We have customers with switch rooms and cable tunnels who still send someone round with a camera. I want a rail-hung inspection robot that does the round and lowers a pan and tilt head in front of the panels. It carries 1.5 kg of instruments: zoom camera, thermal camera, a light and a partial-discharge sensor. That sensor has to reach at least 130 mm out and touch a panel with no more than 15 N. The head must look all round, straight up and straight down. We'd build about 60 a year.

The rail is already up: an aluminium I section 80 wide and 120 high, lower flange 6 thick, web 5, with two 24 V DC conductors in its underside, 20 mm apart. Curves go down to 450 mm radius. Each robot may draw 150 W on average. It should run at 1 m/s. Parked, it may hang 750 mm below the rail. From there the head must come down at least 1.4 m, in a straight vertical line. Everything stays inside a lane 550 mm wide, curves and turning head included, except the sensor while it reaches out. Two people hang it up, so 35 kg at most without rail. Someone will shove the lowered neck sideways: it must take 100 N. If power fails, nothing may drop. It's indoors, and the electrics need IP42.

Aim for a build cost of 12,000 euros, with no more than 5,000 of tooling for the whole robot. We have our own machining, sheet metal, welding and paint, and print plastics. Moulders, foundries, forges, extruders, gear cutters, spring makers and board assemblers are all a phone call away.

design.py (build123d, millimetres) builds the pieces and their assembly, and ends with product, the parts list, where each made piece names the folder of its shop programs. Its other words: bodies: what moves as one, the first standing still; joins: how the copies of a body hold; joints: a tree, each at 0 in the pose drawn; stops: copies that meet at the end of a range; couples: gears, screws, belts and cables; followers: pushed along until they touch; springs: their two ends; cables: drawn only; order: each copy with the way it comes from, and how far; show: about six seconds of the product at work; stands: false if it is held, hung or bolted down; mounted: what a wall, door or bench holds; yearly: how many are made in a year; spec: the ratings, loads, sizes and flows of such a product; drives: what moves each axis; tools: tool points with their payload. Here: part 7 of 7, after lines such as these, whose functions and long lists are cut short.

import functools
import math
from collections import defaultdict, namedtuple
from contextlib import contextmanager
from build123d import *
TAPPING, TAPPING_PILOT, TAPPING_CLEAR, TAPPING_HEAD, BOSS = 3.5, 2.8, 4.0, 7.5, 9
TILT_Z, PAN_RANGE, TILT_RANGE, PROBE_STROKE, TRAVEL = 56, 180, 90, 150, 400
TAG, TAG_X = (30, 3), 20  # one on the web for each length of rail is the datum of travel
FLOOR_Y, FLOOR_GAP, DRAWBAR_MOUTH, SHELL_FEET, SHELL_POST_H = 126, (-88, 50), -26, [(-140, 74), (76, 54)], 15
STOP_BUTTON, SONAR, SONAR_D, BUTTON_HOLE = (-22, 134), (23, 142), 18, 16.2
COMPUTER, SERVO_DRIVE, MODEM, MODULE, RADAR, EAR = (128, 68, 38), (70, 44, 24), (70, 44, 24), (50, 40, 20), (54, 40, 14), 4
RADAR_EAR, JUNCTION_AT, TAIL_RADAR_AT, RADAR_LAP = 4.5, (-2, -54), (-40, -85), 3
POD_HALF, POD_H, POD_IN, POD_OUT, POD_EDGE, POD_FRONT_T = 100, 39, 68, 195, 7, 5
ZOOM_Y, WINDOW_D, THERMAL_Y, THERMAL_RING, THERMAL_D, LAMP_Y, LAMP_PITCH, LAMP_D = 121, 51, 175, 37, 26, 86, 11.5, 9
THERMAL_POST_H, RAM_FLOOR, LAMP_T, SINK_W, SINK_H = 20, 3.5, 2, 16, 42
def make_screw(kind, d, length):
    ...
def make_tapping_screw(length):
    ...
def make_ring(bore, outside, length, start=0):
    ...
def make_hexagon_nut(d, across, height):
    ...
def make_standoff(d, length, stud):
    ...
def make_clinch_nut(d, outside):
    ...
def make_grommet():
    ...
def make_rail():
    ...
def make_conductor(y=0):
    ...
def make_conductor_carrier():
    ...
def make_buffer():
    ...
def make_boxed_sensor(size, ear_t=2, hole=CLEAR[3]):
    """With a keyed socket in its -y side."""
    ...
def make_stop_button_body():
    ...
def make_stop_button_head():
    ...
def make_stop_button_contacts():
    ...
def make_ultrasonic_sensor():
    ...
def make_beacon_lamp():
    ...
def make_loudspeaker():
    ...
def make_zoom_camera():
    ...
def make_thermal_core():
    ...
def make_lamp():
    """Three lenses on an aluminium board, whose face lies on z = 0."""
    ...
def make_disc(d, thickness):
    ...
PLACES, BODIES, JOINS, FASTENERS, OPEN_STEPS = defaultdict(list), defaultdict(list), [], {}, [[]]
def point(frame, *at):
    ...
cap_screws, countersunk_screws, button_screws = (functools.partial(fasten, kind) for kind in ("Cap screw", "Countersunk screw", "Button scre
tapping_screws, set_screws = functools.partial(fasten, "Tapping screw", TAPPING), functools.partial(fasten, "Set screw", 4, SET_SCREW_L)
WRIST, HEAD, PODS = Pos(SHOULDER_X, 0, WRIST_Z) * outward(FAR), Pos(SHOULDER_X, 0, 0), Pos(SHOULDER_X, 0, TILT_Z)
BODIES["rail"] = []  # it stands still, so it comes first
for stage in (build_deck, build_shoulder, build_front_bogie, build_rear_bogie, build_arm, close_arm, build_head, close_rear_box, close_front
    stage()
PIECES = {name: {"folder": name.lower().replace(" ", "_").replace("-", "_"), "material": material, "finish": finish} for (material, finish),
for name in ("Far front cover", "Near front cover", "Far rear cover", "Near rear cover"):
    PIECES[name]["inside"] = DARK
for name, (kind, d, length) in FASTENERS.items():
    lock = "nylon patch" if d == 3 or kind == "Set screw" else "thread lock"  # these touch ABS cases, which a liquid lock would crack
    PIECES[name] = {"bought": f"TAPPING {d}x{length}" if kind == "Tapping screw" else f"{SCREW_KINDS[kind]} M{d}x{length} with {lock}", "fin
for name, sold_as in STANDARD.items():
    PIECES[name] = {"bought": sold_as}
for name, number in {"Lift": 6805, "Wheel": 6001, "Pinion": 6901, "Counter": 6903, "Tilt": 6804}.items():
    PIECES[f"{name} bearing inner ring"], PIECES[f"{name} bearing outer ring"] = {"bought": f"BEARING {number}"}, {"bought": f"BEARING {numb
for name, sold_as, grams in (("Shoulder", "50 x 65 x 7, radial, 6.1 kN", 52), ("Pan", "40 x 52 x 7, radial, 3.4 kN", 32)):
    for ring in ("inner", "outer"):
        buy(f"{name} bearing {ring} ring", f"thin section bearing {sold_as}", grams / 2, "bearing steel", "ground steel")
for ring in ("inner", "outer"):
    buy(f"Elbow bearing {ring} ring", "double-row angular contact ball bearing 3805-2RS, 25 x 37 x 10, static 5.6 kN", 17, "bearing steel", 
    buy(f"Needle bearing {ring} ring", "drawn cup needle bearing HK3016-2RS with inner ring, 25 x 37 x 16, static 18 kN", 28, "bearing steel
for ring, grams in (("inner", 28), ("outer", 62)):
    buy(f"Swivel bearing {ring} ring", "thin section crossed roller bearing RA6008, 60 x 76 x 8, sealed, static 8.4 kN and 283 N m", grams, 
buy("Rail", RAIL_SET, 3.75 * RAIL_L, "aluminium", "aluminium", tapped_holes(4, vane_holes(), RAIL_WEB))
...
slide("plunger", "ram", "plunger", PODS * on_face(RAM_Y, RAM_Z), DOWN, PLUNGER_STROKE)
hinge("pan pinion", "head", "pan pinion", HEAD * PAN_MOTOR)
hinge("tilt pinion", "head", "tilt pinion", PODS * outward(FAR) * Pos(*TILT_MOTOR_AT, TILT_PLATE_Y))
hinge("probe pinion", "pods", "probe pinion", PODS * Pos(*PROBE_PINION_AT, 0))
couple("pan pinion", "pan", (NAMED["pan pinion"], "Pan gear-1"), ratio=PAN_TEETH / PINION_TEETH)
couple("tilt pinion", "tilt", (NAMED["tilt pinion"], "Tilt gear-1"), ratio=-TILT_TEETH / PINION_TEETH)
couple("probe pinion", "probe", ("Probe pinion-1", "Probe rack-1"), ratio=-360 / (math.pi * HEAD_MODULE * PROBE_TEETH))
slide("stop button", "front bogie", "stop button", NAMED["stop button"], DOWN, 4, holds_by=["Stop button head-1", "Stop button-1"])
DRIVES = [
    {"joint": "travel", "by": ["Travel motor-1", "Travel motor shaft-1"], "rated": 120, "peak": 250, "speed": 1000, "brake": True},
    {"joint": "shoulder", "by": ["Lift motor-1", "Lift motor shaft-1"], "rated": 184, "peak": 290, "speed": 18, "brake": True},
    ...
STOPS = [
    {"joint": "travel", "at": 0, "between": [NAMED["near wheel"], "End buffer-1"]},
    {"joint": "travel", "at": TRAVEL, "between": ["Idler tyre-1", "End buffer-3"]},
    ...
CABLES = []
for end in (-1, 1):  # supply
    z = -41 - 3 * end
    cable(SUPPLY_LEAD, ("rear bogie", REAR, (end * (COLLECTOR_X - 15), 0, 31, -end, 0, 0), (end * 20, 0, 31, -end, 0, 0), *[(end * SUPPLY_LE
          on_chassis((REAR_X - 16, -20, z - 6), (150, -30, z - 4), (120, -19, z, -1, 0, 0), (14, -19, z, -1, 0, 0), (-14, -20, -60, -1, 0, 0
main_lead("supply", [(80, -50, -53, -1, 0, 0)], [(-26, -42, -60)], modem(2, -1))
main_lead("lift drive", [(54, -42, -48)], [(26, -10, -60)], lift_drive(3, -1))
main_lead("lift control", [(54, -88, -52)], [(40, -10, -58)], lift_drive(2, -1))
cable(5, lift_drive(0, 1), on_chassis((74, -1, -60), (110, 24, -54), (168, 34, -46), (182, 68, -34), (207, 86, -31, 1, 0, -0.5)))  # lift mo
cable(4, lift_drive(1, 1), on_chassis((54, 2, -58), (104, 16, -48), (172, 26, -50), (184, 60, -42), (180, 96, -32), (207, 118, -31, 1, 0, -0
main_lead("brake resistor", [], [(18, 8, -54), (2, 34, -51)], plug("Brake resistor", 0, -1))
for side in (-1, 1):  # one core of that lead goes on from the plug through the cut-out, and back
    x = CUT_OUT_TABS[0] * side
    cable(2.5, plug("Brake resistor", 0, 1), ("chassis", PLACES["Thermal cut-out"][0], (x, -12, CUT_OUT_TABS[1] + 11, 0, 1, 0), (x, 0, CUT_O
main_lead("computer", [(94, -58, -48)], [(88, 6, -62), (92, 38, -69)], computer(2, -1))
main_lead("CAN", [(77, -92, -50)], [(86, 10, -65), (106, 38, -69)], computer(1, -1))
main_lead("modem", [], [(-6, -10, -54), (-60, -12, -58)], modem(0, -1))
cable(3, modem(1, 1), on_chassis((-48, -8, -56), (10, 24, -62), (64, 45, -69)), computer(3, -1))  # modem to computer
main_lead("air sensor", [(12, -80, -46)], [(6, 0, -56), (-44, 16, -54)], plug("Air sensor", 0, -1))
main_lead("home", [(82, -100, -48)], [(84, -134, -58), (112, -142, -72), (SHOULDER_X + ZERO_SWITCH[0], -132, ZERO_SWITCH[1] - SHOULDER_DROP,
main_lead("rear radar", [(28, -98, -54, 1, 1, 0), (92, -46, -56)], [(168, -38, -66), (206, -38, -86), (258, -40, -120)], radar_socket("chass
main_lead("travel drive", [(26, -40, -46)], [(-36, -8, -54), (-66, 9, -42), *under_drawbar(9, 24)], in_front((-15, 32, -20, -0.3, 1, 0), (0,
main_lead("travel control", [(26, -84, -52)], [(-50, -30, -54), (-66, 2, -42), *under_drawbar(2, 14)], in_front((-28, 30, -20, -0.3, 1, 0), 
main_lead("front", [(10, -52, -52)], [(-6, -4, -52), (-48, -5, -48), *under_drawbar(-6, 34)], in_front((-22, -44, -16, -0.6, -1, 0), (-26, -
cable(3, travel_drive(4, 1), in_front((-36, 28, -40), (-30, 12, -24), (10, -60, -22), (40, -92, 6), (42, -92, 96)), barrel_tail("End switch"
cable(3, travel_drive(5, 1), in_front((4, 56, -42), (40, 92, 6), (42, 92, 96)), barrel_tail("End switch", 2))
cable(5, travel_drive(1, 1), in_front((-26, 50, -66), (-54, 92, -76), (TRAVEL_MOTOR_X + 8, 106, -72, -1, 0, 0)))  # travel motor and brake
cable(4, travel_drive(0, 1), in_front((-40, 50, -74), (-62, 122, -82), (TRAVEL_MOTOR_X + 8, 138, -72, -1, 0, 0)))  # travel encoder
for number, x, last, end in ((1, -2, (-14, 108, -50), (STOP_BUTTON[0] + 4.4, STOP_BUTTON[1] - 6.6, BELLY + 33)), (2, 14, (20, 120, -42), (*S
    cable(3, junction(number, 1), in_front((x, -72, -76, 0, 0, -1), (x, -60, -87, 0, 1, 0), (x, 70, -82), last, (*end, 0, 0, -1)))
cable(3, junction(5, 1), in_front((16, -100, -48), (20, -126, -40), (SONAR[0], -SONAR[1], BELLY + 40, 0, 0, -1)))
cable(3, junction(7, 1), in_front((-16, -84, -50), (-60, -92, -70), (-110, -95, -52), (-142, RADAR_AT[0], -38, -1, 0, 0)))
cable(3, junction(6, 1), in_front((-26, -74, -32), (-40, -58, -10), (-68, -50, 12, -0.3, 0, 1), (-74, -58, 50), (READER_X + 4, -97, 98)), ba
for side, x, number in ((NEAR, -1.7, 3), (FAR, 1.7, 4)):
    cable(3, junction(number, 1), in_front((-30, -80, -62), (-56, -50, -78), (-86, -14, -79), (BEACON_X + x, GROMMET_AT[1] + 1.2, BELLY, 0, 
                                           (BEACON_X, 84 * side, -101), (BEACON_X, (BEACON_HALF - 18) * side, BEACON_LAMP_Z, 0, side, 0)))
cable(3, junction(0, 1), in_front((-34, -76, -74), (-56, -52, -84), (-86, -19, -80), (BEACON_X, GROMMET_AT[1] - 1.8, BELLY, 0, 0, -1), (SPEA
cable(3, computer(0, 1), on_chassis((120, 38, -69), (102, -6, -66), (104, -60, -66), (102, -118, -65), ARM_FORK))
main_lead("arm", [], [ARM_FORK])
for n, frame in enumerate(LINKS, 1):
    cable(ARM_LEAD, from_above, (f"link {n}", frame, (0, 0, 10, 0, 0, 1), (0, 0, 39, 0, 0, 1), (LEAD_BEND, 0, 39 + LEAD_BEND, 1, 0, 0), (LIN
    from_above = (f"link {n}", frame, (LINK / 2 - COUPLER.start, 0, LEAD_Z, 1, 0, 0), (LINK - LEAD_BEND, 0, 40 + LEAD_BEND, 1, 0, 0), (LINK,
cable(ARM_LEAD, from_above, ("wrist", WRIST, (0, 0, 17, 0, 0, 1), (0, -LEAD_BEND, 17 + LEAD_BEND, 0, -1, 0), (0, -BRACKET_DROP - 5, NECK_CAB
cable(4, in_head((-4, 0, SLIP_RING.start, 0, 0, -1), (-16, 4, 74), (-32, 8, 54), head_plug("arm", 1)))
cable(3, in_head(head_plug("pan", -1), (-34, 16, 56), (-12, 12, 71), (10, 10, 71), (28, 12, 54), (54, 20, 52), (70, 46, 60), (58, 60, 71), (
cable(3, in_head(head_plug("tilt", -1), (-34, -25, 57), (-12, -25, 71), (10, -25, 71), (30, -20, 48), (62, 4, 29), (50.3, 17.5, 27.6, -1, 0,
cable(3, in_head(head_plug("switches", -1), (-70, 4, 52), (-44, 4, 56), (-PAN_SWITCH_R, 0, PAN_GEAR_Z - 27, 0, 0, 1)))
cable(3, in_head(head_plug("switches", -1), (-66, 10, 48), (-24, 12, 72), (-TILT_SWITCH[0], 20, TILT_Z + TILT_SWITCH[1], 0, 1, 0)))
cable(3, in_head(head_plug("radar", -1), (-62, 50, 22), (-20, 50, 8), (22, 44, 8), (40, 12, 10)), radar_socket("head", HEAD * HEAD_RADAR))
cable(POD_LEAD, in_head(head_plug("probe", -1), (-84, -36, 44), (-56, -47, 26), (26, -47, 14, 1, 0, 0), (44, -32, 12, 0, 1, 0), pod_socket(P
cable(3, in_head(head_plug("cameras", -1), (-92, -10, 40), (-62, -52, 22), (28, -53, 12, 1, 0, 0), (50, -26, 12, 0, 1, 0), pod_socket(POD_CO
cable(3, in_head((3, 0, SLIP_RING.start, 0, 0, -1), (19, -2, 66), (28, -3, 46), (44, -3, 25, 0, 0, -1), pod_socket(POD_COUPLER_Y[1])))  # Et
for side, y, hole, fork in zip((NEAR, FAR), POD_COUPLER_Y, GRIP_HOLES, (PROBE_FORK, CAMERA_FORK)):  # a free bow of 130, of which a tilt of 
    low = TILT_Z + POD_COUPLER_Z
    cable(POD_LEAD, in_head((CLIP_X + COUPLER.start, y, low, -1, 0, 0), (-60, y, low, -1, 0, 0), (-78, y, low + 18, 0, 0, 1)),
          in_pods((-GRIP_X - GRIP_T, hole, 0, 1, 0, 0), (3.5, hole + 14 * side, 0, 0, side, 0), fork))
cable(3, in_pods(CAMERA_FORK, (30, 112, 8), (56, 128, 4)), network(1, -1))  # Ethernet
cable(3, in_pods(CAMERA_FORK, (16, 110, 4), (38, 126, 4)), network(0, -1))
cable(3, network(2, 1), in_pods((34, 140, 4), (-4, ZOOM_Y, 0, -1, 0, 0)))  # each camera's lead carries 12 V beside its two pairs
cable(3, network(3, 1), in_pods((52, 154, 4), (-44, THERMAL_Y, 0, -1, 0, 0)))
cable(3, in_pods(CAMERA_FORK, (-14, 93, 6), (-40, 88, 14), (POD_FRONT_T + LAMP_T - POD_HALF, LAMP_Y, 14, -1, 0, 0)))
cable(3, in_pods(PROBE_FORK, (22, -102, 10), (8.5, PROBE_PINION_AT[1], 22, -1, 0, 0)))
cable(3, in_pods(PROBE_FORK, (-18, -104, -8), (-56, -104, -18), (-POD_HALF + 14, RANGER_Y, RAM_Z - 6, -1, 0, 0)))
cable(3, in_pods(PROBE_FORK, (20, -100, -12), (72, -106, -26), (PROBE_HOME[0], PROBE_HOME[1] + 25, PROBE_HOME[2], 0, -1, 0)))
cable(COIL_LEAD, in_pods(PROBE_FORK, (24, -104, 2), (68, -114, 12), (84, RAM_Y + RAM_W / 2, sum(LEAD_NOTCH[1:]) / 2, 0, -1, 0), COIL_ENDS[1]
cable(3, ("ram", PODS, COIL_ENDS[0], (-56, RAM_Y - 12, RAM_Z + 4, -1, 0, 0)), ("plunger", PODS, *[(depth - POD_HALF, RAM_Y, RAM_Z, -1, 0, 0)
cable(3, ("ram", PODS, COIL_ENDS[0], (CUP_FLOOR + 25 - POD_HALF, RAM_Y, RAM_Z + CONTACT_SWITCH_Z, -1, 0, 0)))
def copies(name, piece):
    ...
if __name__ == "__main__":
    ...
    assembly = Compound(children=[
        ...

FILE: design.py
        *copies("Thermal window", make_disc(THERMAL_D - 6, 1.5)),  # Thermal window
        *copies("Lamp", make_lamp()),  # Lamp
        *copies("Zoom camera", make_zoom_camera()),  # Zoom camera
        *copies("Thermal core", make_thermal_core()),  # Thermal core

        *copies("Camera standoff", make_standoff(3, THERMAL_POST_H, stud=True)),  # Camera standoff
        *copies("Clinch nut M3", make_clinch_nut(3, 6.3)),  # Clinch nut M3
        *copies("Shell standoff", make_standoff(4, SHELL_POST_H, stud=True)),  # Shell standoff
        *copies("Ultrasonic sensor", make_ultrasonic_sensor()),  # Ultrasonic sensor
        *copies("Sensor nut", make_hexagon_nut(SONAR_D, 22, 4)),  # Sensor nut
        *copies("Grommet", make_grommet()),  # Grommet
        *copies("Obstacle radar", make_boxed_sensor(RADAR, RADAR_EAR, TAPPING_CLEAR)),  # Obstacle radar
        *copies("Stop button", make_stop_button_body()),  # Stop button
        *copies("Stop button head", make_stop_button_head()),  # Stop button head
        *copies("Stop button nut", make_ring(16, 20, 4)),  # Stop button nut
        *copies("Stop button contacts", make_stop_button_contacts()),  # Stop button contacts
        *copies("Loudspeaker", make_loudspeaker()),  # Loudspeaker
        *copies("Beacon lamp", make_beacon_lamp()),  # Beacon lamp
        *copies("Rail", make_rail()),  # Rail
        *copies("Rail tag", make_disc(*TAG)),  # Rail tag
        *copies("Conductor carrier", make_conductor_carrier()),  # Conductor carrier
        *copies("Conductor", make_conductor()),  # Conductor
        *copies("End buffer", make_buffer()),  # End buffer
        *copies("Buffer nut", make_hexagon_nut(6, 10, 5.2)),  # Buffer nut
        *copies("Button screw M3x8", make_screw("Button screw", 3, 8)),  # Button screw M3x8
        *copies("Button screw M4x10", make_screw("Button screw", 4, 10)),  # Button screw M4x10
        *copies("Cap screw M3x10", make_screw("Cap screw", 3, 10)),  # Cap screw M3x10
        *copies("Cap screw M3x12", make_screw("Cap screw", 3, 12)),  # Cap screw M3x12
        *copies("Cap screw M3x6", make_screw("Cap screw", 3, 6)),  # Cap screw M3x6
        *copies("Cap screw M3x8", make_screw("Cap screw", 3, 8)),  # Cap screw M3x8
        *copies("Cap screw M4x10", make_screw("Cap screw", 4, 10)),  # Cap screw M4x10
        *copies("Cap screw M4x12", make_screw("Cap screw", 4, 12)),  # Cap screw M4x12
        *copies("Cap screw M4x16", make_screw("Cap screw", 4, 16)),  # Cap screw M4x16
        *copies("Cap screw M5x10", make_screw("Cap screw", 5, 10)),  # Cap screw M5x10
        *copies("Cap screw M5x12", make_screw("Cap screw", 5, 12)),  # Cap screw M5x12
        *copies("Cap screw M5x16", make_screw("Cap screw", 5, 16)),  # Cap screw M5x16
        *copies("Cap screw M5x20", make_screw("Cap screw", 5, 20)),  # Cap screw M5x20
        *copies("Cap screw M6x16", make_screw("Cap screw", 6, 16)),  # Cap screw M6x16
        *copies("Cap screw M6x25", make_screw("Cap screw", 6, 25)),  # Cap screw M6x25
        *copies("Cap screw M6x65", make_screw("Cap screw", 6, 65)),  # Cap screw M6x65
        *copies("Countersunk screw M3x16", make_screw("Countersunk screw", 3, 16)),  # Countersunk screw M3x16
        *copies("Countersunk screw M3x8", make_screw("Countersunk screw", 3, 8)),  # Countersunk screw M3x8
        *copies("Countersunk screw M4x10", make_screw("Countersunk screw", 4, 10)),  # Countersunk screw M4x10
        *copies("Countersunk screw M4x8", make_screw("Countersunk screw", 4, 8)),  # Countersunk screw M4x8
        *copies("Countersunk screw M5x16", make_screw("Countersunk screw", 5, 16)),  # Countersunk screw M5x16
        *copies("Set screw M4x5", make_screw("Set screw", 4, 5)),  # Set screw M4x5
        *copies("Set screw M5x5", make_screw("Set screw", 5, 5)),  # Set screw M5x5
        *copies("Tapping screw 3.5x13", make_tapping_screw(13)),  # Tapping screw 3.5x13
        *copies("Tapping screw 3.5x19", make_tapping_screw(19)),  # Tapping screw 3.5x19
    ])

product = {
    "name": "Rail-hung inspection robot with a folding lift arm",
    "yearly": 60,
    "pieces": PIECES,
    "bodies": BODIES,
    "joins": JOINS,
    "joints": JOINTS,
    "couples": COUPLES,
    "stops": STOPS,
    "followers": FOLLOWERS,
    "springs": SPRINGS,
    "drives": DRIVES,
    "tools": [{"on": "Camera pod-1", "at": point(PODS, -POD_HALF, ZOOM_Y, 0), "payload_kg": 1.5}],
    "cables": CABLES,
    "order": OPEN_STEPS[0],
    "show": [
        {"move": {"travel": 300}, "seconds": 1.2},
        {"move": {"shoulder": 40}, "seconds": 1.6},
        {"move": {"pan": 90, "tilt": 30}, "seconds": 1},
        {"move": {"tilt": 0, "probe": PROBE_STROKE}, "seconds": 1},
        {"move": {"probe": 0, "pan": 0}, "seconds": 0.8},
        {"move": {"shoulder": 0}, "seconds": 1.6},
        {"move": {"travel": 0}, "seconds": 1.2},
    ],
    "stands": False,
    "mounted": ["Rail-1"],
    "spec": {"grams": 32000, "volts": 24, "watts": 150, "ip": 42, "loads": [{"on": "Neck-1", "newtons": 100, "way": [0, 1, 0]}]},
}
